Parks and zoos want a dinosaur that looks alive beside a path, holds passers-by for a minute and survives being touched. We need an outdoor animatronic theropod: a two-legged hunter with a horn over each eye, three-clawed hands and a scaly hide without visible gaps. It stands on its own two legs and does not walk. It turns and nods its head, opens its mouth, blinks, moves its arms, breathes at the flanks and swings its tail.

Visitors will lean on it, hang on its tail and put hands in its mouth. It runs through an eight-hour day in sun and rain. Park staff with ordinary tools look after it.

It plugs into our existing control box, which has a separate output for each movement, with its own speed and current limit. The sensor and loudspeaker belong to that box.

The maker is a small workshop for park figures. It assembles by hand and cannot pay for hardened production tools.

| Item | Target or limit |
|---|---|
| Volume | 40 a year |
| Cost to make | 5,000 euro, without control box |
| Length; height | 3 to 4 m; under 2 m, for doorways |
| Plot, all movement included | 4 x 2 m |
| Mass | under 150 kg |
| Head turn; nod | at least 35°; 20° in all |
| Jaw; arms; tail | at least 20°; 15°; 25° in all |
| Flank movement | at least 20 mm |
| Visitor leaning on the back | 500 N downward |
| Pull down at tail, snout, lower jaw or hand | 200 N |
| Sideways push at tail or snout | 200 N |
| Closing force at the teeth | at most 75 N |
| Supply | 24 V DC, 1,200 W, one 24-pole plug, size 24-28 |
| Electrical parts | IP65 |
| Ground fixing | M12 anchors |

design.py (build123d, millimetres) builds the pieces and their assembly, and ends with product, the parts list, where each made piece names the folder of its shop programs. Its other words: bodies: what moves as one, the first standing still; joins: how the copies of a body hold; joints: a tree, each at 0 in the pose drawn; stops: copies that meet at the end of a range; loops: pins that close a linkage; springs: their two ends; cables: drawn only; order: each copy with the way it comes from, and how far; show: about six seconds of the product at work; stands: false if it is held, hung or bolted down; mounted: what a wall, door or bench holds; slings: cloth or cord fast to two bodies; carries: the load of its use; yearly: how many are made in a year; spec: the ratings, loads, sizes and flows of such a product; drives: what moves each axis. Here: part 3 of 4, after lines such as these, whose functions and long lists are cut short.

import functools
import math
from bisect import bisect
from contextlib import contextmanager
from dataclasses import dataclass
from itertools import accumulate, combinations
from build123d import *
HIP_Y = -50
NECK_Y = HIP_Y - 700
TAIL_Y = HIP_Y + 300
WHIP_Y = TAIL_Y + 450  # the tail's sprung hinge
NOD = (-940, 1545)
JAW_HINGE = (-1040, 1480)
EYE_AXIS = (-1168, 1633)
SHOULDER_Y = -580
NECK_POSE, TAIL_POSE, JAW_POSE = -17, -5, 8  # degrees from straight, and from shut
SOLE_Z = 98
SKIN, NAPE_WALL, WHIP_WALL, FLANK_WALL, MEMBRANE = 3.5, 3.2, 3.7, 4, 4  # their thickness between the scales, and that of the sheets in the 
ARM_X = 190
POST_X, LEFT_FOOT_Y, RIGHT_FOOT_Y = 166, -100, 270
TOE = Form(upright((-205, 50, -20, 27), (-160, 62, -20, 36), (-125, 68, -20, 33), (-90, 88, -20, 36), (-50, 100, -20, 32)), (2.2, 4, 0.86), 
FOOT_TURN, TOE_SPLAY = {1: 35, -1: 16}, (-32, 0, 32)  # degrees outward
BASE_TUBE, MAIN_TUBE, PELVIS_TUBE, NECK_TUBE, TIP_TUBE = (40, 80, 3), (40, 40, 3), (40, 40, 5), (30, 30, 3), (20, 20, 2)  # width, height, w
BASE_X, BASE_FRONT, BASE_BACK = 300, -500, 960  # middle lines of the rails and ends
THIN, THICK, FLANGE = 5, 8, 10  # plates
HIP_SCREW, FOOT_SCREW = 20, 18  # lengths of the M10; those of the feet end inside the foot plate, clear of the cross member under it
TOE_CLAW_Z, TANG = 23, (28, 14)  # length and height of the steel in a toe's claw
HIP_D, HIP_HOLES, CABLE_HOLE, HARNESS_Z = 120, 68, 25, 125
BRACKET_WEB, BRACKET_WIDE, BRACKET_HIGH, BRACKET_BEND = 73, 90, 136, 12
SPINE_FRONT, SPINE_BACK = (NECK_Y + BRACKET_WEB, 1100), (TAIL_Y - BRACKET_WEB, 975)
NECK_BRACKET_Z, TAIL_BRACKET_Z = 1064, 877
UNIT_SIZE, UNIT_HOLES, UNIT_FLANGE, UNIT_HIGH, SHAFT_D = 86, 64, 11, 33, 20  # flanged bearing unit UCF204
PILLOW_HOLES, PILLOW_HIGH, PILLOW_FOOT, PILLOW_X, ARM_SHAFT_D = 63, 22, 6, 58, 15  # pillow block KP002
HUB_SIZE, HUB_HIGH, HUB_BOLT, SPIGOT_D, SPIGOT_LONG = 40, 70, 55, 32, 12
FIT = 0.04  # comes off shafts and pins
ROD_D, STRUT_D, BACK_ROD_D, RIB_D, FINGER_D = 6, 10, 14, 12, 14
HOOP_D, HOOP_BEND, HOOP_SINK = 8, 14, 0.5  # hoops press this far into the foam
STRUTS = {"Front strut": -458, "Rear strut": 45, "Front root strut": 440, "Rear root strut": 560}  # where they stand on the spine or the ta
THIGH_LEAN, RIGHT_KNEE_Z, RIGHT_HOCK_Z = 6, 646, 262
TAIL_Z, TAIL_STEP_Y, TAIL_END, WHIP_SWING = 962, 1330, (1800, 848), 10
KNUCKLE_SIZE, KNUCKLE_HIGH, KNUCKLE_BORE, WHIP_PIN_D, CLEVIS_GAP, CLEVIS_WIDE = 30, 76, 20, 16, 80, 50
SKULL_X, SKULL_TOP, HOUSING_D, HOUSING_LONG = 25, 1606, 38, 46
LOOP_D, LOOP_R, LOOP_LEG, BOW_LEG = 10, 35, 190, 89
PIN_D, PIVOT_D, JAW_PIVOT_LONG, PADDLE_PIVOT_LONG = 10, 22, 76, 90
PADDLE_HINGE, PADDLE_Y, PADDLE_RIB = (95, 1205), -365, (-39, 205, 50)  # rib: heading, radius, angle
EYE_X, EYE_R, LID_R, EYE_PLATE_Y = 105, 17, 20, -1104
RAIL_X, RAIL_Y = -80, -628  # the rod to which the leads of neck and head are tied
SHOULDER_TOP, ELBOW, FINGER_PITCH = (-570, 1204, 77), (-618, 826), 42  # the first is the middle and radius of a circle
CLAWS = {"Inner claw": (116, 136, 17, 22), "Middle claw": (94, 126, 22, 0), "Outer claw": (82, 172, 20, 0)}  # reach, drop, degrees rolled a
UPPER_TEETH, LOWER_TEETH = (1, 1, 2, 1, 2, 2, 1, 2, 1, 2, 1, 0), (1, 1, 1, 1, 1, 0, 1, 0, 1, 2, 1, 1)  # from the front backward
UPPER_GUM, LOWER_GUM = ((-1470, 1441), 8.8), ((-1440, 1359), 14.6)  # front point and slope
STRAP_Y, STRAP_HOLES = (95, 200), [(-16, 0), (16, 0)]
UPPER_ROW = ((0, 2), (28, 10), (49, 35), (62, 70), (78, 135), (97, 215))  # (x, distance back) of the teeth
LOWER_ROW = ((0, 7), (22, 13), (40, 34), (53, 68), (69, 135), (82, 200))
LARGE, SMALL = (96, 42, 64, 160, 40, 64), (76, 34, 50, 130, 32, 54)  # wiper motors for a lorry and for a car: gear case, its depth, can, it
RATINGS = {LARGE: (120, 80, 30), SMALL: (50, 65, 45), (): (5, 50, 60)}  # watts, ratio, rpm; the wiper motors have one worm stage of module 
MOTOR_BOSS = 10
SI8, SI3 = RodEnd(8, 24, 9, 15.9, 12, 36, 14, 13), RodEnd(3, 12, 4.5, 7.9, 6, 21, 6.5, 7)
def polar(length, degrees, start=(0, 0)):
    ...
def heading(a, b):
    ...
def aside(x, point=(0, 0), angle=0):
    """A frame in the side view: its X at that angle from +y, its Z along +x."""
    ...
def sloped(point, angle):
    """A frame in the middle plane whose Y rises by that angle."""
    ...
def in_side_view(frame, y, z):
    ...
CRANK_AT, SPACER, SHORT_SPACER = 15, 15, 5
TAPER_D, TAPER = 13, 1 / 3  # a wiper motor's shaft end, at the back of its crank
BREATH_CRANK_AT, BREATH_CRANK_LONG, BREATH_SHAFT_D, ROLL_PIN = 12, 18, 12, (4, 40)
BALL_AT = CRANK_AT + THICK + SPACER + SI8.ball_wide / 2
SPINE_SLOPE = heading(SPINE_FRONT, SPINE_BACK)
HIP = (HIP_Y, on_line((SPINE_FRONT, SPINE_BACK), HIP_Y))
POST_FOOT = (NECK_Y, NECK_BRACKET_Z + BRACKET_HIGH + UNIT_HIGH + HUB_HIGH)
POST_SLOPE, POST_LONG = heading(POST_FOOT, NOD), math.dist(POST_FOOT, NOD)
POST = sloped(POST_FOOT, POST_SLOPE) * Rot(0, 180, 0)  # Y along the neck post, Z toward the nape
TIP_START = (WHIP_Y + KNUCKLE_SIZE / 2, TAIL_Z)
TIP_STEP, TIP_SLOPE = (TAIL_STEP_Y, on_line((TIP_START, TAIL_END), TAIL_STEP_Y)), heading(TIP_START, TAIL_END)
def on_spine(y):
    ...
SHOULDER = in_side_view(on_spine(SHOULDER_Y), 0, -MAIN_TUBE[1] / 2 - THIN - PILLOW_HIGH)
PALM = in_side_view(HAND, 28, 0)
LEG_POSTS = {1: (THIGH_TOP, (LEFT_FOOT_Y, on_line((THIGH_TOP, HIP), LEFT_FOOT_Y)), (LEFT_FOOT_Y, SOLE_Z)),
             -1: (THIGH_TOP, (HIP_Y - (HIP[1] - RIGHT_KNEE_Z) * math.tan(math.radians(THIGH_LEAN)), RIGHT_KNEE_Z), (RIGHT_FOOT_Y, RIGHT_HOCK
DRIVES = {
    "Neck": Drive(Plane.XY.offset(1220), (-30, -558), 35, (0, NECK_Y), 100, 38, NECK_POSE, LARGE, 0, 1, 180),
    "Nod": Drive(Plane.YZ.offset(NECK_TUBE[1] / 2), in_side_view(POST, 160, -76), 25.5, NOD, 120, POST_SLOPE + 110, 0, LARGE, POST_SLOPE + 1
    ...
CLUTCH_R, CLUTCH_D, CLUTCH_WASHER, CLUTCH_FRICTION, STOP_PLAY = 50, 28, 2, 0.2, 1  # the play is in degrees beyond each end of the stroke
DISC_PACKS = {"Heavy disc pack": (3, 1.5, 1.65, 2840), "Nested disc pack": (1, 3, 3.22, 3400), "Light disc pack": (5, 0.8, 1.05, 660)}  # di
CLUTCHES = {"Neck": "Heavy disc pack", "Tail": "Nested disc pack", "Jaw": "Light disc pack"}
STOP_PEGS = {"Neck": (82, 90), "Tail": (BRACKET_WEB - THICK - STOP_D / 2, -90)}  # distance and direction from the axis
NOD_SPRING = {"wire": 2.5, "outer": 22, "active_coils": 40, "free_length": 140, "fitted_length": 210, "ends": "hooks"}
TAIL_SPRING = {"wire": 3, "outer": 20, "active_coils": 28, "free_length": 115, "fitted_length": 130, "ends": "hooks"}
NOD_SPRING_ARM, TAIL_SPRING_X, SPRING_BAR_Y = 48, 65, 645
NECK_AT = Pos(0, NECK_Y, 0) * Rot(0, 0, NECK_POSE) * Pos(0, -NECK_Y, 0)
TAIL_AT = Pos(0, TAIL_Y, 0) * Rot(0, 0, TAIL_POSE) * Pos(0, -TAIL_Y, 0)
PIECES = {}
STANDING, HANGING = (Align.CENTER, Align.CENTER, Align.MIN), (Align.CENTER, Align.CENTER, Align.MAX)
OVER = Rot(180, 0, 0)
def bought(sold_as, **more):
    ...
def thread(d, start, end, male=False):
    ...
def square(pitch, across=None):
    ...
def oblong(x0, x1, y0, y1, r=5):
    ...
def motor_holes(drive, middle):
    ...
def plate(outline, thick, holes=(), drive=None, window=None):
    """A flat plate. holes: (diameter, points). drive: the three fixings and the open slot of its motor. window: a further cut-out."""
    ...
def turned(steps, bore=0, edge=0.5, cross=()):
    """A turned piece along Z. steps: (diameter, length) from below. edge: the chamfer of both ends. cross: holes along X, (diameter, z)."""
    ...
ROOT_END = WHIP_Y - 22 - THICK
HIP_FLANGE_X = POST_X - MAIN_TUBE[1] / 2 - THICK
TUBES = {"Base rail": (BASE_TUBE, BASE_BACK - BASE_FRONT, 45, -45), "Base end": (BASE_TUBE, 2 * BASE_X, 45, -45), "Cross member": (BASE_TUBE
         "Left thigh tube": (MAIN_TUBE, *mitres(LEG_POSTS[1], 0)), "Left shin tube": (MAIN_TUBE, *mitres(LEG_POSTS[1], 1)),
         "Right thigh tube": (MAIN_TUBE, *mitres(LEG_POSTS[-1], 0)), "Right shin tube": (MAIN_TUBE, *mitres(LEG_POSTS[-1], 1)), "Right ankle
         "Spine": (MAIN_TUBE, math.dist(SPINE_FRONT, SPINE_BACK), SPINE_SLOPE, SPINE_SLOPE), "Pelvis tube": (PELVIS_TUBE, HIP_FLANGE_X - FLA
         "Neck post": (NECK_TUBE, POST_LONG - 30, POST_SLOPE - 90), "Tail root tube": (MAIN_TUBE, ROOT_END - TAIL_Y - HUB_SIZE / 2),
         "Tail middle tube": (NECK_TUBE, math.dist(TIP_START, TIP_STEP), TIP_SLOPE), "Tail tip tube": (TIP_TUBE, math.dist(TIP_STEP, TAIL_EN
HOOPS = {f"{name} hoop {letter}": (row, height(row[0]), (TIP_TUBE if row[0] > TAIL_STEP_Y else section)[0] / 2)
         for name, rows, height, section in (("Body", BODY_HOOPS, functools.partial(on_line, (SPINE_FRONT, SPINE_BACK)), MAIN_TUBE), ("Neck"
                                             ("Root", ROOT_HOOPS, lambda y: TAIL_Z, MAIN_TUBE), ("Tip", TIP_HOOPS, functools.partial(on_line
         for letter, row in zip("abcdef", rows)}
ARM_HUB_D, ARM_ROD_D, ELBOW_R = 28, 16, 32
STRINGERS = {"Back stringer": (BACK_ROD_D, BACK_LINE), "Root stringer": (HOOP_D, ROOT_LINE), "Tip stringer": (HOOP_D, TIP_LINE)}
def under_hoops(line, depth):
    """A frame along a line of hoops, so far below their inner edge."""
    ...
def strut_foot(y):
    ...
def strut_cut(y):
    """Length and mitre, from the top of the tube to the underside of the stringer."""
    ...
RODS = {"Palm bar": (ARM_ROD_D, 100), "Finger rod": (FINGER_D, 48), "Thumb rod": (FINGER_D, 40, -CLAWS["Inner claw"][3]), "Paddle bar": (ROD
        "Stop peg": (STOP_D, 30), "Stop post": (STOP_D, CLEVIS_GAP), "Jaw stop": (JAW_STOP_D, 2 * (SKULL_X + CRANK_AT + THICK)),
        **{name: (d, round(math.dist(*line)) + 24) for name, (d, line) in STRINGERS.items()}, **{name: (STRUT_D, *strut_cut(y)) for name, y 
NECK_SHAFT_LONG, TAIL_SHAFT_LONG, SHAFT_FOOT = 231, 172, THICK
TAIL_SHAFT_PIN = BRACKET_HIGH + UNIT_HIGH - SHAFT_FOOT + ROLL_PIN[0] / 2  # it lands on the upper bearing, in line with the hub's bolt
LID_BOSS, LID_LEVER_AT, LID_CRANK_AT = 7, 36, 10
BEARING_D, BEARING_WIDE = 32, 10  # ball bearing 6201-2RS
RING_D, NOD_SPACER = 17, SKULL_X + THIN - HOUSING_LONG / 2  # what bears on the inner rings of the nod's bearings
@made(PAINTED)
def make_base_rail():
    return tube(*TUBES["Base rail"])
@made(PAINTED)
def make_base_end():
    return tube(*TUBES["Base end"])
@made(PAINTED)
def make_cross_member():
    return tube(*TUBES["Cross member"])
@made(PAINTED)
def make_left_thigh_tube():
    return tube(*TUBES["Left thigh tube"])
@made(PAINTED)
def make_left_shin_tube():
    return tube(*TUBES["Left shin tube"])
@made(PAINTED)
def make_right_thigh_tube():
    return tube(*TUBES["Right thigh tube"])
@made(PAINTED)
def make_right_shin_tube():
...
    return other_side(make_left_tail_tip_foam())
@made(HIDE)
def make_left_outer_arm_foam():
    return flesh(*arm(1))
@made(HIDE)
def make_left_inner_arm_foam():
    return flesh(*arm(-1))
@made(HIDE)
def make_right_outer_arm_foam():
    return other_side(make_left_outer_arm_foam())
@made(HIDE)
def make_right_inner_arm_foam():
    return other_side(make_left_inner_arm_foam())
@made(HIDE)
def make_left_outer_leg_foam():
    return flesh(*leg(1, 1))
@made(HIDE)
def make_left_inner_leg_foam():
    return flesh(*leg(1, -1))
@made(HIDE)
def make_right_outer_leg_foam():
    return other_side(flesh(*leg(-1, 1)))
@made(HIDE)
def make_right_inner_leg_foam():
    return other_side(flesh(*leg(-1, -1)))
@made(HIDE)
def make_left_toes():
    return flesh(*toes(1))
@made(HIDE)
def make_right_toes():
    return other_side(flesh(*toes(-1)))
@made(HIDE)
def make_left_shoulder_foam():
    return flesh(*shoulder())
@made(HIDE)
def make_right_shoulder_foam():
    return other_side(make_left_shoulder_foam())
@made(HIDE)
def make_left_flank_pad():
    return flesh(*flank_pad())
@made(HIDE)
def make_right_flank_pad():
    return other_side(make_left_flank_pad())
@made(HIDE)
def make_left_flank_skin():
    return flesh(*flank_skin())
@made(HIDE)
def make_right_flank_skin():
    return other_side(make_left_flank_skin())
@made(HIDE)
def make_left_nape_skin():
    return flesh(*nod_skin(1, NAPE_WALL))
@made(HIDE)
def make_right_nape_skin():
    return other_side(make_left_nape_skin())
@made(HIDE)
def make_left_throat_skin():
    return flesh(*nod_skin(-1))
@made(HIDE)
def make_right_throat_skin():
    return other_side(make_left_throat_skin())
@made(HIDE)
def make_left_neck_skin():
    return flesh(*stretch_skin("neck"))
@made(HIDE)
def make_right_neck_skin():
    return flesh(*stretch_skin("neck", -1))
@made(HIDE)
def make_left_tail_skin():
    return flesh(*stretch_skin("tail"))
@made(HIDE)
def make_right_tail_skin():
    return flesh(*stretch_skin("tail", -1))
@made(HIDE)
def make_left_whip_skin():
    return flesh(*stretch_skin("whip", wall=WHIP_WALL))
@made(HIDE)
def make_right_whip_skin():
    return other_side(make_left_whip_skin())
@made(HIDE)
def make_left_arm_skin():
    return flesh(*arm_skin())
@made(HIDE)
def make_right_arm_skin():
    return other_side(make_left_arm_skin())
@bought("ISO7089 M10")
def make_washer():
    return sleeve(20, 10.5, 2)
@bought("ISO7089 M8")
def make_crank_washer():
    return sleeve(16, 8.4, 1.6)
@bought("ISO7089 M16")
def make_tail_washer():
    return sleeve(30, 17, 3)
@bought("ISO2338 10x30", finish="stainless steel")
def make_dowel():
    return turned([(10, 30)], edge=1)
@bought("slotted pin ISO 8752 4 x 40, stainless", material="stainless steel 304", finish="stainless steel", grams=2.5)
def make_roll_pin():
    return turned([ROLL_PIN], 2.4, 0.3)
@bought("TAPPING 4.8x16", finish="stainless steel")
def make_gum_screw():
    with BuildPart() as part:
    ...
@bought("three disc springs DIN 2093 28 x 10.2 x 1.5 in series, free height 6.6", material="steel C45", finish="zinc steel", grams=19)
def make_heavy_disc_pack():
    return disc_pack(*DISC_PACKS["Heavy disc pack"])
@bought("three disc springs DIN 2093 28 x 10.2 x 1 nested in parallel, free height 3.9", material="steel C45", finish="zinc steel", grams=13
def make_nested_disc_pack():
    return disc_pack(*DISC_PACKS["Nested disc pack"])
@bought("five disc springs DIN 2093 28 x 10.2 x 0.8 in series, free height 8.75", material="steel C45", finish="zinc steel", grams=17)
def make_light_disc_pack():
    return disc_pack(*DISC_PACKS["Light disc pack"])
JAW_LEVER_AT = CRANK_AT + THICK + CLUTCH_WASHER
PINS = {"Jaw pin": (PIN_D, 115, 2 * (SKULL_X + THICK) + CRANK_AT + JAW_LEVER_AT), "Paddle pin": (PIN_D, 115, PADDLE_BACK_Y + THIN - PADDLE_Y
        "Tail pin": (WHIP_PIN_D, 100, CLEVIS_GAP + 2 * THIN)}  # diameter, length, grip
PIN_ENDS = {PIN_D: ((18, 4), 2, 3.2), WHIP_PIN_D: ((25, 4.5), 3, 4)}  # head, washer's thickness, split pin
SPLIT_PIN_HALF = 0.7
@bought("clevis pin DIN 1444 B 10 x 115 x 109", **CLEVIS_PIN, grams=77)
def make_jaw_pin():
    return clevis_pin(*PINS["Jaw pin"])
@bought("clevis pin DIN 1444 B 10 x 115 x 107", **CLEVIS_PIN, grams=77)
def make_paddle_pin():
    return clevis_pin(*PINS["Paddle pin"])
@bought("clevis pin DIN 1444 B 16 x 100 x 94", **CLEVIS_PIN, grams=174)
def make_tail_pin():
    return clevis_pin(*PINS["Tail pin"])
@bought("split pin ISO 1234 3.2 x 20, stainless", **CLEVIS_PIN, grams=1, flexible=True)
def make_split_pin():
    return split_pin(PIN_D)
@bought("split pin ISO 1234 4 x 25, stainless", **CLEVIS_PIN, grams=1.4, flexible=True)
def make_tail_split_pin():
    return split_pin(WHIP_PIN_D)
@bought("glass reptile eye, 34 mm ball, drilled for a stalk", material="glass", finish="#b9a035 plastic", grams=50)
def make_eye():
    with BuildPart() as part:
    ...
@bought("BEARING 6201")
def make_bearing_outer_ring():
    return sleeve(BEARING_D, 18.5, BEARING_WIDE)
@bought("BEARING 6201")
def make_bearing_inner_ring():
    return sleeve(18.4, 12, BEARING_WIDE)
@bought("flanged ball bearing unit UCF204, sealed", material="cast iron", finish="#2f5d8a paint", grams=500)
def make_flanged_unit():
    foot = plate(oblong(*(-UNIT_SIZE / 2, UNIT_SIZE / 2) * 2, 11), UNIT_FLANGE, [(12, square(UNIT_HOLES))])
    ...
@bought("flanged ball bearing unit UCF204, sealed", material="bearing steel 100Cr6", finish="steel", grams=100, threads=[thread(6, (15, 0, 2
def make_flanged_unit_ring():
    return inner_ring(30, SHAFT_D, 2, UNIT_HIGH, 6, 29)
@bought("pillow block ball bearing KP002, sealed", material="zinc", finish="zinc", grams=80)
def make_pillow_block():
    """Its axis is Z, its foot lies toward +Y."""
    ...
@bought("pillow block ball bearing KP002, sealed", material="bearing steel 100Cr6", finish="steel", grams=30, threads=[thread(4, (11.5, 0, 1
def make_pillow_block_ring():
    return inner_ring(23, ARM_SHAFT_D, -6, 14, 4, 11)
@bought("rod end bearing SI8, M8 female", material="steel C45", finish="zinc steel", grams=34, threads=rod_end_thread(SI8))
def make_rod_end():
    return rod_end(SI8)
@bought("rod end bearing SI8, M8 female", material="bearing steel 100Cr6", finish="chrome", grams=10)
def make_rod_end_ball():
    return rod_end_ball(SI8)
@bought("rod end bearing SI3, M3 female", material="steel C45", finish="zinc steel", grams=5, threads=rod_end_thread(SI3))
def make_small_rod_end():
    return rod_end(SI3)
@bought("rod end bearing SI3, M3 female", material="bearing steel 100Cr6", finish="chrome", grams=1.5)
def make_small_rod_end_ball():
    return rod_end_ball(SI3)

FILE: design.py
def motor_name(name):
    drive = DRIVES[name]
    watts, ratio, rpm = RATINGS[drive.size]
    shaft = {"Breath": "12 mm cross-drilled shaft", "Eyelid": "6 mm shaft with a flat"}.get(name, "knurled taper shaft")
    return f"worm gear motor 24 V DC {watts} W, {ratio}:1, {rpm} rpm, {'right' if drive.hand > 0 else 'left'} hand, {shaft}, with park contact, thermal cut-out and spark suppression, IP65"


def motor_plug(drive):
    """Where the lead leaves the motor's keyed plug, in the frame of its can."""
    return drive.size[0] / 2 + 26, -drive.hand * 14, -MOTOR_BOSS - drive.size[1] / 2


def motor_case(name):
    """Gear case on three bosses, worm tunnel, can and plug. The feet lie on z = 0, the shaft is Z."""
    drive = DRIVES[name]
    case, deep, can, reach, offset, _ = drive.size
    with BuildPart() as part:
        with Locations((0, 0, -MOTOR_BOSS)):
            Cylinder(case / 2, deep, align=HANGING)
            fillet(part.edges().filter_by(GeomType.CIRCLE), 4)
            Cylinder(11, MOTOR_BOSS + 11, align=STANDING)
        with Locations(Rot(0, 0, drive.can) * Pos(0, drive.hand * offset, -can / 2 + (1 if drive.size is SMALL else -2)) * Rot(0, 90, 0)):
            Cylinder(12, case - 10)
            with Locations((0, 0, case / 2 - 6)):
                Cylinder(can / 2 - 2, reach - case / 2 - 4, align=STANDING)
                Cylinder(9, reach - case / 2 + 6, align=STANDING)
        with Locations(Rot(0, 0, drive.can) * Pos(*motor_plug(drive))):
            Box(40, 20, 16, align=(Align.MAX, Align.CENTER, Align.CENTER))
        with Locations(*motor_holes(drive, (0, 0))):
            Cylinder(6.5, MOTOR_BOSS + 1, align=HANGING)
            Cylinder(3, 14, align=HANGING, mode=Mode.SUBTRACT)
        with Locations((0, 0, -30)):
            Cylinder(7.05, 50, align=STANDING, mode=Mode.SUBTRACT)
    return part.part


def motor_threads(name):
    return [thread(6, (*p, 0), (*p, -14)) for p in motor_holes(DRIVES[name], (0, 0))]


def motor_shaft():
    """A taper for the crank, and M8 for its nut."""
    with BuildPart() as part:
        with Locations((0, 0, CRANK_AT - 3)):
            Cylinder(7, CRANK_AT + 26.9, align=HANGING)
            Cone(7, (TAPER_D - TAPER * (THICK - 0.5)) / 2, THICK + 2.5, align=STANDING)
            Cylinder(4, THICK + 15.5, align=STANDING)
    return part.part


SHAFT_THREAD = [thread(8, (0, 0, CRANK_AT + THICK - 0.5), (0, 0, CRANK_AT + THICK + 12.5), True)]
CASE, OUTPUT = dict(material="aluminium A380", finish="aluminium"), dict(material="steel C45", finish="zinc steel")


@bought(motor_name("Neck"), **CASE, grams=2700, threads=motor_threads("Neck"))
def make_neck_motor():
    return motor_case("Neck")


@bought(motor_name("Neck"), **OUTPUT, grams=65, threads=SHAFT_THREAD)
def make_neck_motor_shaft():
    return motor_shaft()


@bought(motor_name("Nod"), **CASE, grams=2700, threads=motor_threads("Nod"))
def make_nod_motor():
    return motor_case("Nod")


@bought(motor_name("Nod"), **OUTPUT, grams=65, threads=SHAFT_THREAD)
def make_nod_motor_shaft():
    return motor_shaft()


@bought(motor_name("Jaw"), **CASE, grams=1150, threads=motor_threads("Jaw"))
def make_jaw_motor():
    return motor_case("Jaw")


@bought(motor_name("Jaw"), **OUTPUT, grams=65, threads=SHAFT_THREAD)
def make_jaw_motor_shaft():
    return motor_shaft()


@bought(motor_name("Arm"), **CASE, grams=1150, threads=motor_threads("Arm"))
def make_arm_motor():
    return motor_case("Arm")


@bought(motor_name("Arm"), **OUTPUT, grams=65, threads=SHAFT_THREAD)
def make_arm_motor_shaft():
    return motor_shaft()


@bought(motor_name("Breath"), **CASE, grams=1150, threads=motor_threads("Breath"))
def make_breath_motor():
    return motor_case("Breath")


@bought(motor_name("Breath"), **OUTPUT, grams=65)
def make_breath_motor_shaft():
    with BuildPart() as part:
        with Locations((0, 0, BREATH_CRANK_AT)):
            Cylinder(7, BREATH_CRANK_AT + 29.9, align=HANGING)
            Cylinder((BREATH_SHAFT_D - FIT / 2) / 2, BREATH_CRANK_LONG, align=STANDING)
            with Locations(Pos(0, 0, BREATH_CRANK_LONG / 2) * Rot(90, 0, 0)):
                Hole(ROLL_PIN[0] / 2)
    return part.part


@bought(motor_name("Tail"), **CASE, grams=2700, threads=motor_threads("Tail"))
def make_tail_motor():
    return motor_case("Tail")


@bought(motor_name("Tail"), **OUTPUT, grams=65, threads=SHAFT_THREAD)
def make_tail_motor_shaft():
    return motor_shaft()


@bought(motor_name("Eyelid"), **CASE, grams=160, threads=[thread(3, (*p, 0), (*p, -7)) for p in LID_MOTOR_HOLES])
def make_eyelid_motor():
    with BuildPart() as part:
        with Locations((8, 0, 0)):
            Box(46, 32, 22, align=HANGING)
        fillet(part.edges().filter_by(Axis.Z), 3)
        with Locations(Pos(31, 0, -13) * Rot(0, 90, 0)):
            Cylinder(12, 31, align=STANDING)
        with Locations(LID_PLUG):
            Box(13, 12, 8, align=(Align.MIN, Align.CENTER, Align.CENTER))
        with Locations(*LID_MOTOR_HOLES):
            Cylinder(1.5, 7, align=HANGING, mode=Mode.SUBTRACT)
        Cylinder(4.05, 16, align=HANGING, mode=Mode.SUBTRACT)
    return part.part


@bought(motor_name("Eyelid"), **OUTPUT, grams=12)
def make_eyelid_motor_shaft():
    with BuildPart() as part:
        with Locations((0, 0, LID_CRANK_AT)):
            Cylinder(4, LID_CRANK_AT + 15.9, align=HANGING)
            Cylinder(3, THIN, align=STANDING)
        with Locations((-5.5, 0, LID_CRANK_AT)):
            Box(6, 6, THIN, align=STANDING, mode=Mode.SUBTRACT)
    return part.part


@bought("keyed wall socket MS3100 24-28, 24 poles, 13 A, with sealed endbell and cable gland, IP67", material="aluminium A380", finish="nickel", grams=130)
def make_panel_socket():
    flange = plate(oblong(*(-22.2, 22.2) * 2, 4), 3, [(3.7, SOCKET_HOLES)])
    with BuildPart() as part:
        add(flange)
        Cylinder(17.4, SOCKET_BACK - 18, align=HANGING)
        Cylinder(14, SOCKET_BACK, align=HANGING)
        Cylinder(19, SOCKET_FRONT, align=STANDING)
        with Locations((0, 0, SOCKET_FRONT)):
            Cylinder(16.5, 14, align=HANGING, mode=Mode.SUBTRACT)
            with Locations((0, 16.5, 0)):
                Box(3, 3, 14, align=HANGING)
    return part.part


RUBBER = dict(material="rubber", finish="black rubber")


@bought("open grommet, EPDM, for a 25 hole in a 3 wall", **RUBBER, grams=2)
def make_grommet():
    return turned([(CABLE_HOLE + 5, 1), (CABLE_HOLE, MAIN_TUBE[2]), (CABLE_HOLE + 5, 1)], CABLE_HOLE - 3, 0)


BOX_SIZE, BOX_INLET, GLAND_LONG = (160, 120, 70), (55, 35), 22
BOX_GLANDS = {"Nod": (1, -26, 18), "Jaw": (1, 10, 18), "Eyelid": (1, 38, 18), "Arm": (1, -40, 45), "Breath": (1, -8, 45), "Neck": (-1, -26, 30), "Tail": (-1, 26, 30)}  # end, place across it, height


def gland_at(name):
    side, y, z = BOX_GLANDS[name]
    return Pos(side * BOX_SIZE[0] / 2, y, z) * Rot(0, side * 90, 0)


@bought("junction box 160 x 120 x 70, IP65, with two 12-way terminal strips 15 A, seven M16 glands and one M25", material="PC", finish="light grey plastic", grams=620)
def make_junction_box():
    with BuildPart() as part:
        Box(*BOX_SIZE, align=STANDING)
        fillet(part.edges().filter_by(Axis.Z), 5)
        with Locations(*BOX_HOLES):
            Box(16, 18, 3, align=STANDING)
            Hole(2.2)
        with Locations(*map(gland_at, BOX_GLANDS)):
            Cylinder(10.5, GLAND_LONG, align=STANDING)
        with Locations(Pos(BOX_INLET[0], BOX_SIZE[1] / 2, BOX_INLET[1]) * Rot(-90, 0, 0)):
            Cylinder(15, GLAND_LONG, align=STANDING)
    return part.part


# ---- Putting it together: where each copy lies, what it moves with, how it is joined, and in which order ----
PLACES, BODIES, JOINS, JOINTS, LOOPS, SPRINGS, SLINGS, BENCHES = {}, {"frame": []}, [], [], [], [], [], [[]]
X, Y, Z = Vector(1, 0, 0), Vector(0, 1, 0), Vector(0, 0, 1)
STILL = Location()


def along(at, way):
    """A direction of a frame, in the figure's."""
    return (at * Pos(way)).position - at.position


def step(what, way):
    """way: the straight move, or the moves, from the piece's place outward."""
    if isinstance(way, list):
        return {"put": what, "path": [list(move) for move in way]}
    return {"put": what} if way is None else {"put": what, "from": list(way.normalized()), "travel": round(way.length)}


def copy_of(piece, at, body):
    PLACES.setdefault(piece, []).append(at)
    BODIES.setdefault(body, []).append(f"{piece}-{len(PLACES[piece])}")
    return BODIES[body][-1]


def put(piece, at, body, way=None, **joined):
    """Adds one copy. joined: weld=, glue=, press= ... the copy or copies that it is fastened to."""
    name = copy_of(piece, at, body)
    BENCHES[-1].append(step([name], way))
    JOINS.extend([name, other, how] for how, others in joined.items() for other in ([others] if isinstance(others, str) else others))
    return name

def put_unit(fixed, moving, way):
    """Adds the two parts of a bought unit, each (piece, place, body)."""
    names = [copy_of(*fixed), copy_of(*moving)]
    BENCHES[-1].append(step(names, way))
    return names


@contextmanager
def bench(name, way=None):
    """What is added within is built aside, and then goes in as one."""
    BENCHES.append([])
    yield
    steps = BENCHES.pop()
    BENCHES[-1] += [{"group": name, "steps": steps}, step([f"@{name}"], way)]


def standard(kind, norm, size):
    PIECES[f"{kind} {size}"] = {"bought": f"{norm} {size}", "finish": "stainless steel"}
    return f"{kind} {size}"


def screw(d, length, at, body, way=None):
    """Screws and set screws in tapped holes go in with threadlocker, which is not listed as a join"""
    return put(standard("Cap screw", "ISO4762", f"M{d}x{length}"), at, body, way or along(at, Z * (length + 1)))


def set_screw(d, length, tip, body):
    """tip: a frame on the face that it bears on, Z outward."""
    return put(standard("Set screw", "ISO4026", f"M{d}x{length}"), tip * Pos(0, 0, length), body, along(tip, Z * 12))


def nut(d, at, body, way=None):
    return put(standard("Lock nut", "ISO10511", f"M{d}"), at, body, way or along(at, Z * 1.7 * d))


def bolt(d, length, grip, at, body):
    screw(d, length, at, body)
    nut(d, at * Pos(0, 0, -grip) * OVER, body)


def flange_screw(length, at):
    put("Washer", at, "frame", along(at, Z * 10))
    screw(10, length, at * Pos(0, 0, 2), "frame")


def hinge(name, on, moves, at, **more):
    JOINTS.append({"name": name, "type": "hinge", "on": on, "moves": moves, "at": list(at.position), "axis": list(along(at, Z)), **more})


def bushes(seat, at, length, body, piece="Bush"):
    for end in (at * Pos(0, 0, -1.5), at * Pos(0, 0, length + 1.5) * OVER):
        put(piece, end, body, along(end, Z * -20), press=seat)


def hinge_pin(piece, at, body, way_in=(), keepers=("Washer", "Split pin")):
    """A headed pin, free to turn, kept by a washer and a split pin. at: under the head, Z along the pin."""
    name, (d, _, grip) = f"{piece.lower()} {len(PLACES.get(piece, ())) + 1}", PINS[piece]
    head, washer, _ = PIN_ENDS[d]
    put(piece, at * Pos(0, 0, -head[1]), name, [along(at, Z * -(grip + 12)), *way_in])
    put(keepers[0], at * Pos(0, 0, grip), name, along(at, Z * 14))
    put(keepers[1], at * Pos(0, 0, grip + washer + SPLIT_PIN_HALF), name, along(at, X * (d + 12)))
    hinge(name, body, name, at)


def friction_washer(at, body):
    put("Friction washer", at, body, along(at, Z * 20))


def clamp_clutch(name, at, body):
    """at: on the outer face of the slotted plate, Z outward. The screw is set with a spring balance on the joint."""
    count, _, high, _ = DISC_PACKS[CLUTCHES[name]]
    friction_washer(at, body)
    put(CLUTCHES[name], at * Pos(0, 0, CLUTCH_WASHER), body, along(at, Z * 20))
    screw(10, 25, at * Pos(0, 0, CLUTCH_WASHER + count * high), body)


def hub_clutch(name, frame, hub_at, body):
    """Slips the lever onto a welded hub, and clamps it to the quadrant."""
    drive, at = DRIVES[name], hub_at * Pos(CLUTCH_R, 0, SPIGOT_LONG)
    friction_washer(at * OVER, body)
    put(f"{name} lever", frame * drive.at(drive.pivot, CRANK_AT, drive.middle), body, Z * -30)
    clamp_clutch(name, at * Pos(0, 0, THICK), body)


def hoops(name, on, frame, body, way, spoke=1, past_step=None):
    """Threads a link's hoops onto its tube and welds their spokes to its left (1) or right side."""
    return [put(piece, frame * Plane((spoke * half, row[0], z), X * spoke, Y * -spoke).location, body, way, weld=past_step if row[0] > TAIL_STEP_Y else on)
            for piece, (row, z, half) in HOOPS.items() if piece.startswith(name)]


def stringer(piece, rings, frame, body):
    d, line = STRINGERS[piece]
    at = frame * under_hoops(line, d / 2) * Pos(0, -12, 0) * Rot(-90, 0, 0)
    return put(piece, at, body, along(at, Z * 800), weld=rings)


def struts(pieces, frame, body, between):
    for piece in pieces:
        y = STRUTS[piece]
        put(piece, frame * strut_foot(y) * Pos(0, 0, strut_cut(y)[0]) * Rot(0, 0, 90) * OVER, body, along(frame, X * 320), weld=between)


def motor(name, frame, body, way):
    """Bolts in a drive's motor and fits its crank."""
    drive, turning = DRIVES[name], f"{name.lower()} crank"
    at, arm = frame * drive.at(drive.motor), frame * drive.at(drive.motor, 0, drive.crank_angle)
    put_unit((f"{name} motor", at, body), (f"{name} motor shaft", arm, turning), way)
    for point in motor_holes(drive, (0, 0)) if drive.size else LID_MOTOR_HOLES:
        screw(*((6, 16) if drive.size else (3, 10)), at * Pos(*point, THIN), body)
    put(f"{name} crank", arm * Pos(0, 0, {"Eyelid": LID_CRANK_AT, "Breath": BREATH_CRANK_AT}.get(name, CRANK_AT)), turning, along(at, Z * 22))
    if name == "Eyelid":
        set_screw(3, 6, arm * Pos(-2.5, 0, LID_CRANK_AT + THIN / 2) * Rot(0, -90, 0), turning)
    elif name == "Breath":
        pin = arm * Pos(0, ROLL_PIN[1] / 2, BREATH_CRANK_AT + BREATH_CRANK_LONG / 2) * Rot(90, 0, 0)
        put("Roll pin", pin, turning, along(pin, Z * 42), press=["Breath crank-1", "Breath motor shaft-1"])
    else:
        put("Crank washer", arm * Pos(0, 0, CRANK_AT + THICK), turning, along(at, Z * 14))
        nut(8, arm * Pos(0, 0, CRANK_AT + THICK + 1.6) * Rot(0, 0, 30), turning)
    hinge(turning, body, turning, at)


def link(name, frame, rocker, way, height=BALL_AT, pin=None, end=SI8):
    """A threaded rod with two rod ends and lock nuts, from a drive's crank to the lever of the body that it rocks."""
    drive, turning, body = DRIVES[name], f"{name.lower()} crank", f"{rocker} rod"
    pin, piece = pin or drive.lever_pin, "Rod end" if end is SI8 else "Small rod end"
    span, near = math.dist(drive.crank_pin, pin), frame * drive.at(drive.crank_pin, height, heading(drive.crank_pin, pin))
    far, length = near * Pos(span, 0, 0) * Rot(0, 0, 180), round(span - 2 * (end.long - end.screwed))
    with bench(body, way):
        put(standard("Threaded rod", "ROD", f"M{end.d}x{length}"), near * Pos((span + length) / 2, 0, 0) * Rot(0, 90, 0), body)
        for at, ball_body in ((near, turning), (far, rocker)):
            put(standard("Thin nut", "ISO4035", f"M{end.d}"), at * Pos(end.long, 0, 0) * Rot(0, 90, 0) * Rot(0, 0, 30), body, along(at, X * -25))
            put_unit((piece, at, body), (f"{piece} ball", at, ball_body), along(at, X * -25))
    hinge(body, turning, body, near)
    LOOPS.append({"between": [body, rocker], "at": list(far.position), "axis": list(along(far, Z))})
    return near, far


def spacer(piece, name, frame, point, height, body):
    at = frame * DRIVES[name].at(point, height)
    put(piece, at, body, along(at, Z * 8))


def linkage(name, frame, rocker, way, gap=SPACER):
    """gap: between the lever and its rod end."""
    drive = DRIVES[name]
    ends = ((drive.crank_pin, f"{name.lower()} crank", SPACER), (drive.lever_pin, rocker, gap))
    for point, body, long in ends:
        spacer("Rod spacer" if long == SPACER else "Short rod spacer", name, frame, point, BALL_AT - SI8.ball_wide / 2 - long, body)
    for at, (_, body, long) in zip(link(name, frame, rocker, way), ends):
        screw(8, SI8.ball_wide + long + THICK, at * Pos(0, 0, SI8.ball_wide / 2), body)


def unit_places(y, z):
    return Pos(0, y, z + THICK), Pos(0, y, z + BRACKET_HIGH)


def flanged_units(y, z, body, pose, way):
    """The lower unit is bolted from below, the upper one from above."""
    for at, head in zip(unit_places(y, z), (Pos(0, 0, -THICK) * OVER, Pos(0, 0, UNIT_FLANGE))):
        put_unit(("Flanged unit", at, "frame"), ("Flanged unit ring", at * Rot(0, 0, pose + 180), body), way)
        for point in square(UNIT_HOLES):
            bolt(10, 35, THICK + UNIT_FLANGE, at * Pos(*point) * head, "frame")


def hub_bolt(hub_at, body):
    bolt(8, 55, HUB_SIZE, hub_at * Pos(-HUB_SIZE / 2, 0, HUB_BOLT) * Rot(0, -90, 0), body)


def lock_units(y, z, body, pose):
    for at in unit_places(y, z):
        set_screw(6, 6, at * Rot(0, 0, pose + 180) * Pos((SHAFT_D - FIT) / 2, 0, 29) * Rot(0, 90, 0), body)


BOX_AT = on_spine(-215) * Rot(0, 180, 0) * Pos(0, 0, MAIN_TUBE[0] / 2 + THIN)  # under the spine, its lid toward the belly flap


def at_hip(side, x):
    """A frame on the hip's axis, Z outward, turned as the thigh."""
    return aside(side * x, HIP, -THIGH_LEAN) * (STILL if side > 0 else OVER)


def weld_trunk():
    spine = put("Spine", aside(0, SPINE_FRONT, SPINE_SLOPE), "frame")
    rings = hoops("Body", spine, STILL, "frame", along(on_spine(0), Y * 900), -1)
    front = put("Bearing bracket", Pos(0, NECK_Y, NECK_BRACKET_Z) * Rot(0, 0, 90), "frame", Y * -100, weld=spine)
    back = put("Bearing bracket", Pos(0, TAIL_Y, TAIL_BRACKET_Z) * Rot(0, 0, -90), "frame", Y * 100, weld=spine)
    stay = put("Neck motor stay", Plane((0, SPINE_FRONT[0], DRIVES["Neck"].face.origin.Z), X, Y).location, "frame", Z * 200, weld=front)
    shelf = put("Neck motor plate", DRIVES["Neck"].face.location, "frame", Y * -300, weld=stay)
    put("Chest gusset", aside(-THIN / 2), "frame", X * 50, weld=[spine, stay, shelf])
    put("Stop peg", DRIVES["Neck"].at(polar(*STOP_PEGS["Neck"], (0, NECK_Y)), THIN), "frame", Z * 100, weld=shelf)
    put("Stop peg", DRIVES["Tail"].at(polar(*STOP_PEGS["Tail"], (0, TAIL_Y)), CRANK_AT), "frame", Y * 150, weld=back)
    shelf = put("Tail motor plate", DRIVES["Tail"].face.location, "frame", [Z * -40, Y * 300], weld=back)
    put("Tail gusset", aside(-THIN / 2), "frame", X * 60, weld=[spine, back, shelf])
    put("Shoulder plate", on_spine(SHOULDER_Y) * Pos(0, 0, -MAIN_TUBE[0] / 2 - THIN), "frame", [Z * -20, Y * -300], weld=spine)
    put("Arm motor plate", DRIVES["Arm"].face.location, "frame", X * -250, weld=spine)
    put("Cable rail", on_spine(RAIL_Y) * Pos(RAIL_X, 0, (HOOP_D + ROD_D) / 2) * Rot(-90, 0, 0), "frame", along(on_spine(0), Y * -450), weld=rings[:3])
    put("Breath motor plate", DRIVES["Breath"].face.location, "frame", [Z * 30, X * 320], weld=spine)
    prop = put("Paddle saddle", DRIVES["Breath"].at((0, 0), PADDLE_BACK_Y - PADDLE_Y), "frame", [Z * 30, X * 320], weld=spine)
    ridge = stringer("Back stringer", [*rings[1:], prop], STILL, "frame")
    struts(["Front strut", "Rear strut"], STILL, "frame", [spine, ridge])
    put("Box shelf", BOX_AT * Pos(0, 0, -THIN), "frame", [Z * -90, Y * -130, X * 300], weld=spine)
    for side in (1, -1):
        stub = put("Pelvis tube", on_spine(HIP_Y) * Rot(0, 0, 90 - 90 * side) * Pos(MAIN_TUBE[1] / 2, 0, 0), "frame", X * side * 200, weld=spine)
        put("Pelvis flange", at_hip(side, HIP_FLANGE_X - FLANGE), "frame", X * side * 100, weld=stub)
    return rings

def fit_arm_shaft():
    drive, at = DRIVES["Arm"], aside(0, SHOULDER, SPINE_SLOPE)
    blocks = [at * Pos(0, 0, side * PILLOW_X) * Rot(0, 90 - 90 * side, 0) for side in (1, -1)]
    with bench("arm shaft", [Z * -12, Y * 45, X * 450]):
        shaft = put("Arm shaft", at * Pos(0, 0, -ARM_X - 12), "arms")
        put("Arm lever", drive.at(SHOULDER, CRANK_AT, drive.middle), "arms", X * -240, weld=shaft)
        for seat in blocks:
            put_unit(("Pillow block", seat, "frame"), ("Pillow block ring", seat * Rot(0, 0, -90), "arms"), along(seat, Z * 180))
            set_screw(4, 4, seat * Pos(0, (FIT - ARM_SHAFT_D) / 2, 11) * Rot(90, 0, 0), "arms")
    for point in square(2 * PILLOW_X, PILLOW_HOLES):
        seat = on_spine(SHOULDER_Y) * Pos(*point, -MAIN_TUBE[0] / 2)
        nut(6, seat, "frame", [X * 5 * point[0]] if point[1] > 0 else [along(seat, Y * 20), X * 5 * point[0]])
        screw(6, 20, seat * Pos(0, 0, -THIN - PILLOW_FOOT) * OVER, "frame")
    hinge("arms", "frame", "arms", at, range=drive.swing)
    motor("Arm", STILL, "frame", [X * -40, Y * 20 - Z * 12, X * -200])
    linkage("Arm", STILL, "arms", [X * 30, Y * 135, X * 250])


def fit_paddles():
    """The paddles' levers cross, and both rods hang on one crank pin."""
    drive, crank_face = DRIVES["Breath"], BREATH_CRANK_AT + BREATH_CRANK_LONG
    first = crank_face + SHORT_SPACER + SI8.ball_wide / 2
    second = first + SI8.ball_wide + SHORT_SPACER
    motor("Breath", STILL, "frame", X * 350)
    spacer("Short rod spacer", "Breath", STILL, drive.crank_pin, crank_face, "breath crank")
    for side, body, lever_at in ((1, "left paddle", first - BALL_AT + CRANK_AT), (-1, "right paddle", second + SI8.ball_wide / 2 + SPACER)):
        pivot, pin = ((side * u, v) for u, v in (drive.pivot, drive.lever_pin))
        at = drive.at(pivot, THIN + 2)
        with bench(body, [X * side * 21, Z * -19, Y * 4, X * side * 280]):
            hub = put("Paddle pivot", at, body)
            ribs = [Plane((side * PADDLE_HINGE[0], PADDLE_Y + y, PADDLE_HINGE[1]), X * side, Y * -side).location * Rot(0, 0, PADDLE_RIB[0]) * Pos(PIVOT_D / 2, 0, 0) for y in (34, 66, 50)]
            welded = [put("Paddle rib", rib, body, along(rib, X * 30), weld=hub) for rib in ribs[:2]]
            for angle, place in ((PADDLE_RIB[2], (ROD_D / 2, 0)), (PADDLE_RIB[2] - 16, (0, -(RIB_D + ROD_D) / 2))):
                bar = ribs[2] * Pos(0, -PADDLE_RIB[1], 0) * Rot(0, 0, -angle) * Pos(place[0], PADDLE_RIB[1] + place[1], -RODS["Paddle bar"][1] / 2)
                put("Paddle bar", bar, body, Y * 130, weld=welded)
            put("Paddle lever", drive.at(pivot, lever_at, heading(pivot, pin)), body, Y * -side * 30, weld=hub)
            bushes(hub, at, PADDLE_PIVOT_LONG, body)
            height = first if side > 0 else second
            put("Rod spacer", drive.at(pin, lever_at + (THICK if side > 0 else -SPACER)), body, Y * side * 20)
            far = link("Breath", STILL, body, Y * side * 20, height, pin)[1]
            screw(8, 35, far * (STILL if side > 0 else OVER) * Pos(0, 0, SI8.ball_wide / 2), body)
        hinge_pin("Paddle pin", drive.at(pivot), "frame", [Y * 1, Z * 40, Y * 25, X * side * 200])
        hinge("breathing" if side > 0 else body, "frame", body, at * (STILL if side > 0 else OVER), **({"range": drive.swing} if side > 0 else {}))
        if side > 0:
            spacer("Short rod spacer", "Breath", STILL, drive.crank_pin, first + SI8.ball_wide / 2, "breath crank")
    screw(8, 50, drive.at(drive.crank_pin, second + SI8.ball_wide / 2), "breath crank", [Y * 135, X * 300])


def fit_tail():
    drive, hub_at = DRIVES["Tail"], TAIL_AT * Pos(0, TAIL_Y, TAIL_BRACKET_Z + THICK + UNIT_HIGH)
    back, knuckle_at, half = along(TAIL_AT, Y), TAIL_AT * Pos(0, WHIP_Y, TAIL_Z - KNUCKLE_HIGH / 2), MAIN_TUBE[0] / 2
    bars, clevis_at = [TAIL_AT * Pos(0, SPRING_BAR_Y, TAIL_Z + half)], TAIL_AT * Pos(0, WHIP_Y, TAIL_Z - CLEVIS_GAP / 2)
    flanged_units(TAIL_Y, TAIL_BRACKET_Z, "tail", TAIL_POSE, Y * 120)
    with bench("tail root", Y * 200):
        hub = put("Hub", hub_at, "tail")
        put("Tail quadrant", hub_at * Pos(0, 0, SPIGOT_LONG), "tail", Z * -30, weld=hub)
        root = put("Tail root tube", TAIL_AT * aside(0, (TAIL_Y + HUB_SIZE / 2, TAIL_Z)), "tail", back * 30, weld=hub)
        root_rings = hoops("Root", root, TAIL_AT, "tail", back * 400)
        struts(["Front root strut", "Rear root strut"], TAIL_AT, "tail", [root, stringer("Root stringer", root_rings, TAIL_AT, "tail")])
        put("Spring bar", bars[0], "tail", Z * 30, weld=root)
        with bench("clevis", back * 30):
            web = put("Clevis back", TAIL_AT * Pos(0, ROOT_END, TAIL_Z) * Rot(-90, 0, 0), "tail", weld=root)
            lower = put("Clevis plate", clevis_at * Pos(0, 0, -THIN), "tail", Z * -30, weld=web)
            posts = [put("Stop post", clevis_at * Pos(*point), "tail", Z * 30, weld=lower) for point in WHIP_STOPS]
            put("Clevis plate", clevis_at * Pos(0, 0, CLEVIS_GAP), "tail", Z * 30, weld=[web, *posts])
        hub_clutch("Tail", TAIL_AT, hub_at, "tail")
    with bench("tail shaft", Z * 180):
        at = TAIL_AT * Pos(0, TAIL_Y, TAIL_BRACKET_Z + SHAFT_FOOT)
        shaft = put("Tail shaft", at, "tail")
        put("Roll pin", at * Pos(-ROLL_PIN[1] / 2, 0, TAIL_SHAFT_PIN) * Rot(0, 90, 0), "tail", along(at, X * 42), press=shaft)
    hub_bolt(hub_at, "tail")
    lock_units(TAIL_Y, TAIL_BRACKET_Z, "tail", TAIL_POSE)
    hinge("tail", "frame", "tail", hub_at, range=drive.swing)
    linkage("Tail", STILL, "tail", [Z * 8, Y * -480, X * 200])
    tip_at = TAIL_AT * sloped(TIP_START, TIP_SLOPE) * Pos(0, 0, NECK_TUBE[0] / 2)
    hook = (tip_at.inverse() * bars[0] * Pos(0, 8.2, THIN / 2)).position
    bars.append(tip_at * Pos(0, hook.Y + math.sqrt(TAIL_SPRING["fitted_length"] ** 2 - (hook.Z - THIN / 2) ** 2) + 8.2, 0))
    with bench("tail tip", back * 110):
        knuckle = put("Tail knuckle", knuckle_at, "tail tip")
        middle = put("Tail middle tube", TAIL_AT * aside(0, TIP_START, TIP_SLOPE), "tail tip", back * 30, weld=knuckle)
        end = put("Tail step plate", TAIL_AT * sloped(TIP_STEP, TIP_SLOPE) * Rot(-90, 0, 0), "tail tip", back * 30, weld=middle)
        tip = put("Tail tip tube", TAIL_AT * aside(0, TIP_STEP, TIP_SLOPE) * Pos(THIN, 0, 0), "tail tip", back * 30, weld=end)
        put("Spring bar", bars[1], "tail tip", Z * 30, weld=middle)
        tip_rings = hoops("Tip", middle, TAIL_AT, "tail tip", along(tip_at, Y * 1000), past_step=tip)
        stringer("Tip stringer", tip_rings, TAIL_AT, "tail tip")
        bushes(knuckle, knuckle_at, KNUCKLE_HIGH, "tail tip", "Tail bush")
    hinge_pin("Tail pin", clevis_at * Pos(0, 0, CLEVIS_GAP + THIN) * OVER, "tail", keepers=("Tail washer", "Tail split pin"))
    hinge("tail whip", "tail", "tail tip", knuckle_at, range=[-WHIP_SWING, WHIP_SWING])
    for x in (TAIL_SPRING_X, -TAIL_SPRING_X):
        hook_spring("Tail spring", "tail", (bars[0] * Pos(x, 8.2, THIN / 2)).position, "tail tip", (bars[1] * Pos(x, -8.2, THIN / 2)).position, along(TAIL_AT, X * x))
    return root_rings, tip_rings


def hook_spring(piece, body, start, other, end, way):
    name = put(piece, Plane(start, z_dir=end - start).location, body, way)
    SPRINGS.append({"copy": name, "from": [body, list(start)], "to": [other, list(end)]})


LEFT, AHEAD, UP_NECK = along(NECK_AT, X), along(NECK_AT, -Y), along(NECK_AT * POST, Y)
LUG_AT = POST_LONG - ROD_D / 2 - NOD_SPRING["fitted_length"]


def fit_neck():
    drive, hub_at, housing_at = DRIVES["Neck"], NECK_AT * Pos(0, POST_FOOT[0], POST_FOOT[1] - HUB_HIGH), NECK_AT * aside(-HOUSING_LONG / 2, NOD)
    flanged_units(NECK_Y, NECK_BRACKET_Z, "neck", NECK_POSE, Y * -120)
    with bench("neck", Z * 260):
        hub = put("Hub", hub_at, "neck")
        put("Neck quadrant", hub_at * Pos(0, 0, SPIGOT_LONG), "neck", Z * -30, weld=hub)
        post = put("Neck post", NECK_AT * aside(0, POST_FOOT, POST_SLOPE), "neck", Z * 30, weld=hub)
        for side in (1, -1):
            put("Neck gusset", NECK_AT * aside((side * (NECK_TUBE[1] + THIN) - THIN) / 2), "neck", LEFT * side * 30, weld=[hub, post])
        put("Spring lug", NECK_AT * POST * aside(-THIN / 2, (LUG_AT, 0)), "neck", along(NECK_AT * POST, Z * 30), weld=post)
        rings = hoops("Neck", post, NECK_AT * POST, "neck", UP_NECK * 300)
        yoke = [put("Nod motor plate", NECK_AT * DRIVES["Nod"].face.location, "neck", UP_NECK * 250, weld=post),
                put("Yoke plate", NECK_AT * aside(-NECK_TUBE[1] / 2 - THIN), "neck", UP_NECK * 150, weld=post)]
        housing = put("Nod housing", housing_at, "neck", LEFT * 60, weld=yoke)
        put("Nod sleeve", housing_at * Pos(0, 0, BEARING_WIDE), "head", LEFT * 60)
        for at in (housing_at, housing_at * Pos(0, 0, HOUSING_LONG) * OVER):
            JOINS.append([put_unit(("Bearing outer ring", at, "neck"), ("Bearing inner ring", at, "head"), along(at, Z * -20))[0], housing, "press"])
        hub_clutch("Neck", NECK_AT, hub_at, "neck")
        put("Neck shaft", NECK_AT * Pos(0, NECK_Y, NECK_BRACKET_Z + SHAFT_FOOT), "neck", Z * -80)
        hub_bolt(hub_at, "neck")
        motor("Nod", NECK_AT, "neck", UP_NECK * 400)
    lock_units(NECK_Y, NECK_BRACKET_Z, "neck", NECK_POSE)
    hinge("neck turn", "frame", "neck", hub_at, range=drive.swing)
    linkage("Neck", STILL, "neck", [Z * 2, Y * -42, X * 400])
    return rings


def fit_eyes():
    drive = DRIVES["Eyelid"]
    motor("Eyelid", NECK_AT, "head", [AHEAD * -18, Z * 60])
    for side, name, height in ((1, "left", 20), (-1, "right", 28)):
        body, pivot = f"{name} eyelid", (side * EYE_X, EYE_AXIS[1])
        at, pin = NECK_AT * drive.at(pivot), polar(side * drive.lever, drive.middle + side * drive.pose, pivot)
        stalk = put("Eye stalk", at * Pos(0, 0, THIN), "head", AHEAD * 10)
        screw(4, 12, at * OVER, "head")
        with bench(f"{name} eye", AHEAD * 30):
            put(body.capitalize(), at * Pos(0, 0, LID_EYE_AT), body)
            put("Eye", at * Pos(0, 0, LID_EYE_AT), "head", along(at, Vector(-side * 8, -29, 14)), glue=stalk)
        hinge("eyelids" if side > 0 else body, "head", body, at * Pos(0, 0, LID_EYE_AT), **({"range": drive.swing} if side > 0 else {}))
        spacer("Lid crank spacer", "Eyelid", NECK_AT, drive.crank_pin, height - 5, "eyelid crank")
        near, far = link("Eyelid", NECK_AT, body, [AHEAD, Z * 40] if side > 0 else [AHEAD, LEFT * 22, Z * 40], height, pin, SI3)
        put(f"{name.capitalize()} lid spacer", NECK_AT * drive.at(pin, height + SI3.ball_wide / 2), body, LEFT * side * 20)
        put(standard("Lock nut", "ISO10511", "M3"), NECK_AT * drive.at(pin, LID_LEVER_AT + THIN), body, Z * side * 20)
        screw(3, 30 if side > 0 else 20, far * OVER * Pos(0, 0, SI3.ball_wide / 2), body)
    screw(3, 20, near * Pos(0, 0, SI3.ball_wide / 2), "eyelid crank")


def fit_gum(piece, frame, row, sizes, loop, depth, body):
    """Welds two straps into a mouth loop, and screws the gum with its teeth to them. frame: the gum's."""
    straps = [frame * Pos(0, y, depth - THIN / 2) for y in STRAP_Y]
    for at in straps:
        put("Gum strap", at, body, along(frame, Z * -30), weld=loop)
    with bench(piece.lower(), along(frame, Z * -60)):
        ridge = put(piece, frame, body)
        for name, point in tooth_places(row, sizes):
            put(name, frame * Pos(*point) * OVER, body, along(frame, Z * -12), glue=ridge)
    for at in straps:
        for point in STRAP_HOLES:
            put("Gum screw", at * Pos(*point, THIN), body, along(frame, Z * 18))
    return ridge


def fit_head():
    nod, pivot_at, cheek_x = DRIVES["Nod"], NECK_AT * aside(-JAW_PIVOT_LONG / 2, JAW_HINGE), SKULL_X + CRANK_AT
    with bench("skull", UP_NECK * 250):
        pivot = put("Jaw pivot", pivot_at, "head")
        plates = [put("Skull plate", NECK_AT * aside(x), "head", LEFT * x, weld=pivot) for x in (SKULL_X, -SKULL_X - THIN)]
        put("Spring pin", NECK_AT * aside(-SKULL_X - THIN, NOD_SPRING_PIN), "head", LEFT * 70, weld=plates)
        for point in JAW_STOPS:
            put("Jaw stop", NECK_AT * aside(-cheek_x - THICK, point), "head", LEFT * 90, weld=plates)
        put("Nod lever", NECK_AT * nod.at(NOD, CRANK_AT, nod.middle), "head", LEFT * 30, weld=plates[0])
        put("Eye plate", NECK_AT * DRIVES["Eyelid"].at(DRIVES["Eyelid"].motor), "head", Z * 30, weld=plates)
        skull_loop = put("Mouth loop", NECK_AT * ROOF * Pos(-LOOP_R, *SKULL_LOOP) * Rot(0, 0, -90), "head", AHEAD * 100, weld=plates)
        bow = put("Snout bow", NECK_AT * Pos(LOOP_R, *in_side_view(ROOF, 155, SKULL_LOOP[1] + LOOP_D / 2)) * Rot(UPPER_GUM[1], 0, 0) * Plane((0, 0, 0), Z, -Y).location, "head", Z * 30, weld=skull_loop)
        palate = fit_gum("Palate", NECK_AT * ROOF, UPPER_ROW, UPPER_TEETH, skull_loop, SKULL_LOOP[1], "head")
        bushes(pivot, pivot_at, JAW_PIVOT_LONG, "head")
        put("Nod spacer", NECK_AT * aside(HOUSING_LONG / 2, NOD), "head", LEFT * -10, press=plates[0])
        with bench("jaw", Z * -150):
            jaw_loop = put("Mouth loop", NECK_AT * FLOOR * Pos(-LOOP_R, *JAW_LOOP) * Rot(0, 0, -90), "jaw")
            for piece, x in (("Left jaw cheek", cheek_x), ("Right jaw cheek", -cheek_x - THICK)):
                put(piece, NECK_AT * aside(x), "jaw", LEFT * x, weld=jaw_loop)
            floor = fit_gum("Mouth floor", NECK_AT * FLOOR * Rot(0, 180, 0), LOWER_ROW, LOWER_TEETH, jaw_loop, -JAW_LOOP[1], "jaw")
            lever_at = NECK_AT * DRIVES["Jaw"].at(JAW_HINGE, JAW_LEVER_AT, heading(JAW_HINGE, JAW_EAR))
            friction_washer(lever_at * Pos(CLUTCH_R, 0, -CLUTCH_WASHER), "jaw")
            put("Jaw lever", lever_at, "jaw", LEFT * 30)
            clamp_clutch("Jaw", lever_at * Pos(CLUTCH_R, 0, THICK), "jaw")
        hinge_pin("Jaw pin", lever_at * Pos(0, 0, THICK) * Rot(0, 0, -90) * OVER, "jaw")
        motor("Jaw", NECK_AT, "head", along(NECK_AT, Vector(0, *polar(200, DRIVES["Jaw"].slot))))
        linkage("Jaw", NECK_AT, "jaw", LEFT * 60, SHORT_SPACER)
        fit_eyes()
    put("Nod bush", NECK_AT * aside(-HOUSING_LONG / 2, NOD) * OVER, "head", LEFT * -20)  # it slides in the right skull plate, and takes up the fork's play
    bolt(12, 90, THICK + HOUSING_LONG + 2 * NOD_SPACER + 2, NECK_AT * aside(SKULL_X + THIN + THICK, NOD), "head")
    hinge("head nod", "neck", "head", NECK_AT * aside(0, NOD), range=nod.swing)
    hinge("jaw", "head", "jaw", NECK_AT * aside(0, JAW_HINGE), range=DRIVES["Jaw"].swing)
    linkage("Nod", NECK_AT, "head", [LEFT * 6, UP_NECK * 20, LEFT * 150])
    low, high = ((NECK_AT * POST * Pos(0, y, NOD_SPRING_ARM)).position for y in (LUG_AT, POST_LONG - ROD_D / 2))
    hook_spring("Nod spring", "neck", low, "head", high, [along(NECK_AT * POST, Z * 20), UP_NECK * 260])
    return [palate, bow], [floor, jaw_loop]


def halves(name, frame, body, onto):
    """Where the belly flap gives no reach, a mechanic slits this seam and glues it again."""
    left = put(f"Left {name}", frame, body, along(frame, X * 400), glue=onto)
    return [left, put(f"Right {name}", frame, body, along(frame, X * -400), glue=[left, *onto])]


def stretched(piece, at, bodies, way, onto):
    """Skin that is glued to two bodies. Its seams are taped with the same stretch fabric and brushed over with silicone."""
    name = put(piece, at, bodies[0], way, glue=onto)
    SLINGS.append([name, *bodies])
    return name


def sleeve_halves(name, frame, bodies, *onto):
    """onto: pairs of a left and a right copy."""
    left = stretched(f"Left {name}", frame, bodies, along(frame, X * 400), [pair[0] for pair in onto])
    return [left, stretched(f"Right {name}", frame, bodies, along(frame, X * -400), [left, *(pair[1] for pair in onto)])]


def dress_trunk(body_rings, root_rings, tip_rings, neck_rings):
    tip, root = halves("tail tip foam", TAIL_AT, "tail tip", tip_rings), halves("tail root foam", TAIL_AT, "tail", root_rings)
    collar, trunk = halves("neck foam", NECK_AT, "neck", neck_rings), halves("torso foam", STILL, "frame", body_rings)
    put("Belly flap", STILL, "frame", Z * -150, glue=trunk[0])  # the skin hinges it on this edge and hook-and-loop tape shuts the others
    sleeve_halves("whip skin", TAIL_AT, ("tail", "tail tip"), root, tip)
    sleeve_halves("tail skin", TAIL_AT, ("frame", "tail"), trunk, root)
    sleeve_halves("neck skin", NECK_AT, ("frame", "neck"), trunk, collar)
    for k, (side, name) in enumerate(((1, "Left"), (-1, "Right"))):
        paddle = f"{name.lower()} paddle"
        pad = put(f"{name} flank pad", STILL, paddle, X * side * 150, glue=[f"Paddle rib-{2 * k + 1}", f"Paddle rib-{2 * k + 2}"])
        stretched(f"{name} flank skin", STILL, (paddle, "frame"), X * side * 150, [pad, trunk[k]])
    return collar


def dress_head(collar, skull, jaw_frame):
    nape = sleeve_halves("nape skin", NECK_AT, ("neck", "head"), collar)
    throat = sleeve_halves("throat skin", NECK_AT, ("neck", "jaw"), collar, nape)
    tongue_root = put("Tongue", NECK_AT * FLOOR, "jaw", [along(NECK_AT * FLOOR, Z * 8), along(NECK_AT * FLOOR, Y * -40 + Z * 14), along(NECK_AT * ROOF, Y * -400)], glue=jaw_frame[0])
    gullet = stretched("Gullet", NECK_AT * FLOOR * Pos(0, GULLET_Y + MEMBRANE, 0) * Rot(90, 0, 0), ("head", "jaw"), LEFT * 300, tongue_root)
    webs = [stretched("Mouth web", NECK_AT * Pos(side * (WEB_X + MEMBRANE / 2), WEB_FRONT, 0) * Rot(0, 0, -side * WEB_SPLAY) * aside(-MEMBRANE / 2), ("head", "jaw"), LEFT * side * 60, []) for side in (1, -1)]
    for foams, skins in ((halves("jaw foam", NECK_AT, "jaw", [*jaw_frame, gullet]), throat), (halves("head foam", NECK_AT, "head", [*skull, gullet]), nape)):
        JOINS.extend([foam, other, "glue"] for foam, *others in zip(foams, skins, webs) for other in others)


def fit_arm(side, name):
    at, x = aside(side * (ARM_X - 26), SHOULDER, SPINE_SLOPE) * (STILL if side > 0 else OVER), side * ARM_X
    with bench(f"{name.lower()} arm", X * side * 250):
        hub = put("Arm hub", at, "arms")
        limb = put("Arm rod", aside(x, SHOULDER, heading(SHOULDER, ELBOW)) * Pos(ARM_HUB_D / 2, 0, 0), "arms", Z * -30, weld=hub)
        palm = put("Palm bar", aside(x - RODS["Palm bar"][1] / 2, PALM), "arms", Y * -30, weld=limb)
        seats = [knuckle(side, k) for k in range(len(CLAWS))]
        fingers = [put("Finger rod" if k else "Thumb rod", seat * Pos(0, 0, -back) * Rot(0, 0, 90 - 90 * side), "arms", along(seat, Z * 20), weld=palm) for k, (seat, back) in enumerate(seats)]
        inner = put(f"{name} inner arm foam", STILL, "arms", X * -side * 150, glue=[limb, palm, *fingers[:2]])
        outer = put(f"{name} outer arm foam", STILL, "arms", X * side * 250, glue=[inner, limb, palm, *fingers[1:]])
        cuff = stretched(f"{name} arm skin", STILL, ("frame", "arms"), Z * 250, [inner, outer, f"{name} torso foam-1"])
    bolt(6, 40, ARM_HUB_D, at * Pos(ARM_HUB_D / 2, 0, 11) * Rot(0, 90, 0), "arms")
    put(f"{name} shoulder foam", STILL, "frame", X * side * 250, glue=[cuff, f"{name} torso foam-1"])
    for (piece, sizes), (seat, _), finger in zip(CLAWS.items(), seats, fingers):
        put(piece, seat * Rot(0, 0, -side * sizes[2]), "arms", along(seat, Z * 32), glue=finger)


def foot_at(side, z):
    return Pos(side * POST_X, LEG_POSTS[side][-1][0], z) * Rot(0, 0, side * FOOT_TURN[side])


def fit_leg(side, name):
    path, pieces = LEG_POSTS[side], [piece for piece in TUBES if piece.startswith(name)]
    with bench(f"{name.lower()} leg", X * side * 300):
        welded = [put("Hip flange", at_hip(side, HIP_FLANGE_X), "frame")]
        for piece, a, b in zip(pieces, path, path[1:]):
            welded.append(put(piece, aside(side * POST_X, a, heading(a, b)), "frame", X * side * 60, weld=welded[-1]))
        sole = put("Sole flange", foot_at(side, SOLE_Z - THICK), "frame", Z * -30, weld=welded[-1])
        tips = [foot_at(side, SOLE_Z) * Rot(0, 0, angle) * Pos(0, TOE.rows[0][0], 0) for angle in TOE_SPLAY]
        tangs = [put("Claw tang", tip * aside(-THIN / 2), "frame", Z * 30, weld=sole) for tip in tips]
        if side < 0:
            put("Grommet", Pos(-POST_X, RIGHT_FOOT_Y + MAIN_TUBE[0] / 2 + 1, GROMMET_Z) * Rot(90, 0, 0), "frame", Y * 20, snap=welded[-1])
        inner = put(f"{name} inner leg foam", STILL, "frame", X * -side * 200, glue=welded[1:])
    for point in square(HIP_HOLES):
        flange_screw(HIP_SCREW, at_hip(side, HIP_FLANGE_X + THICK) * Pos(*point))
    outer = put(f"{name} outer leg foam", STILL, "frame", X * side * 300, glue=[inner, *welded[2:]])
    foot = put(f"{name} toes", STILL, "frame", [along(tips[1], Y * -5 + Z * 32), along(tips[1], Y * -200)], glue=[inner, outer, sole])
    for tip, tang in zip(tips, tangs):
        put("Toe claw", tip * Pos(0, 0, TOE_CLAW_Z) * Rot(90, 0, 0), "frame", along(tip, Y * -32), glue=[tang, foot])


SOCKET_AT = Plane((-BASE_X, RIGHT_FOOT_Y + 145, HARNESS_Z), -Y, -X).location  # on top of the right rail, clear of the ground
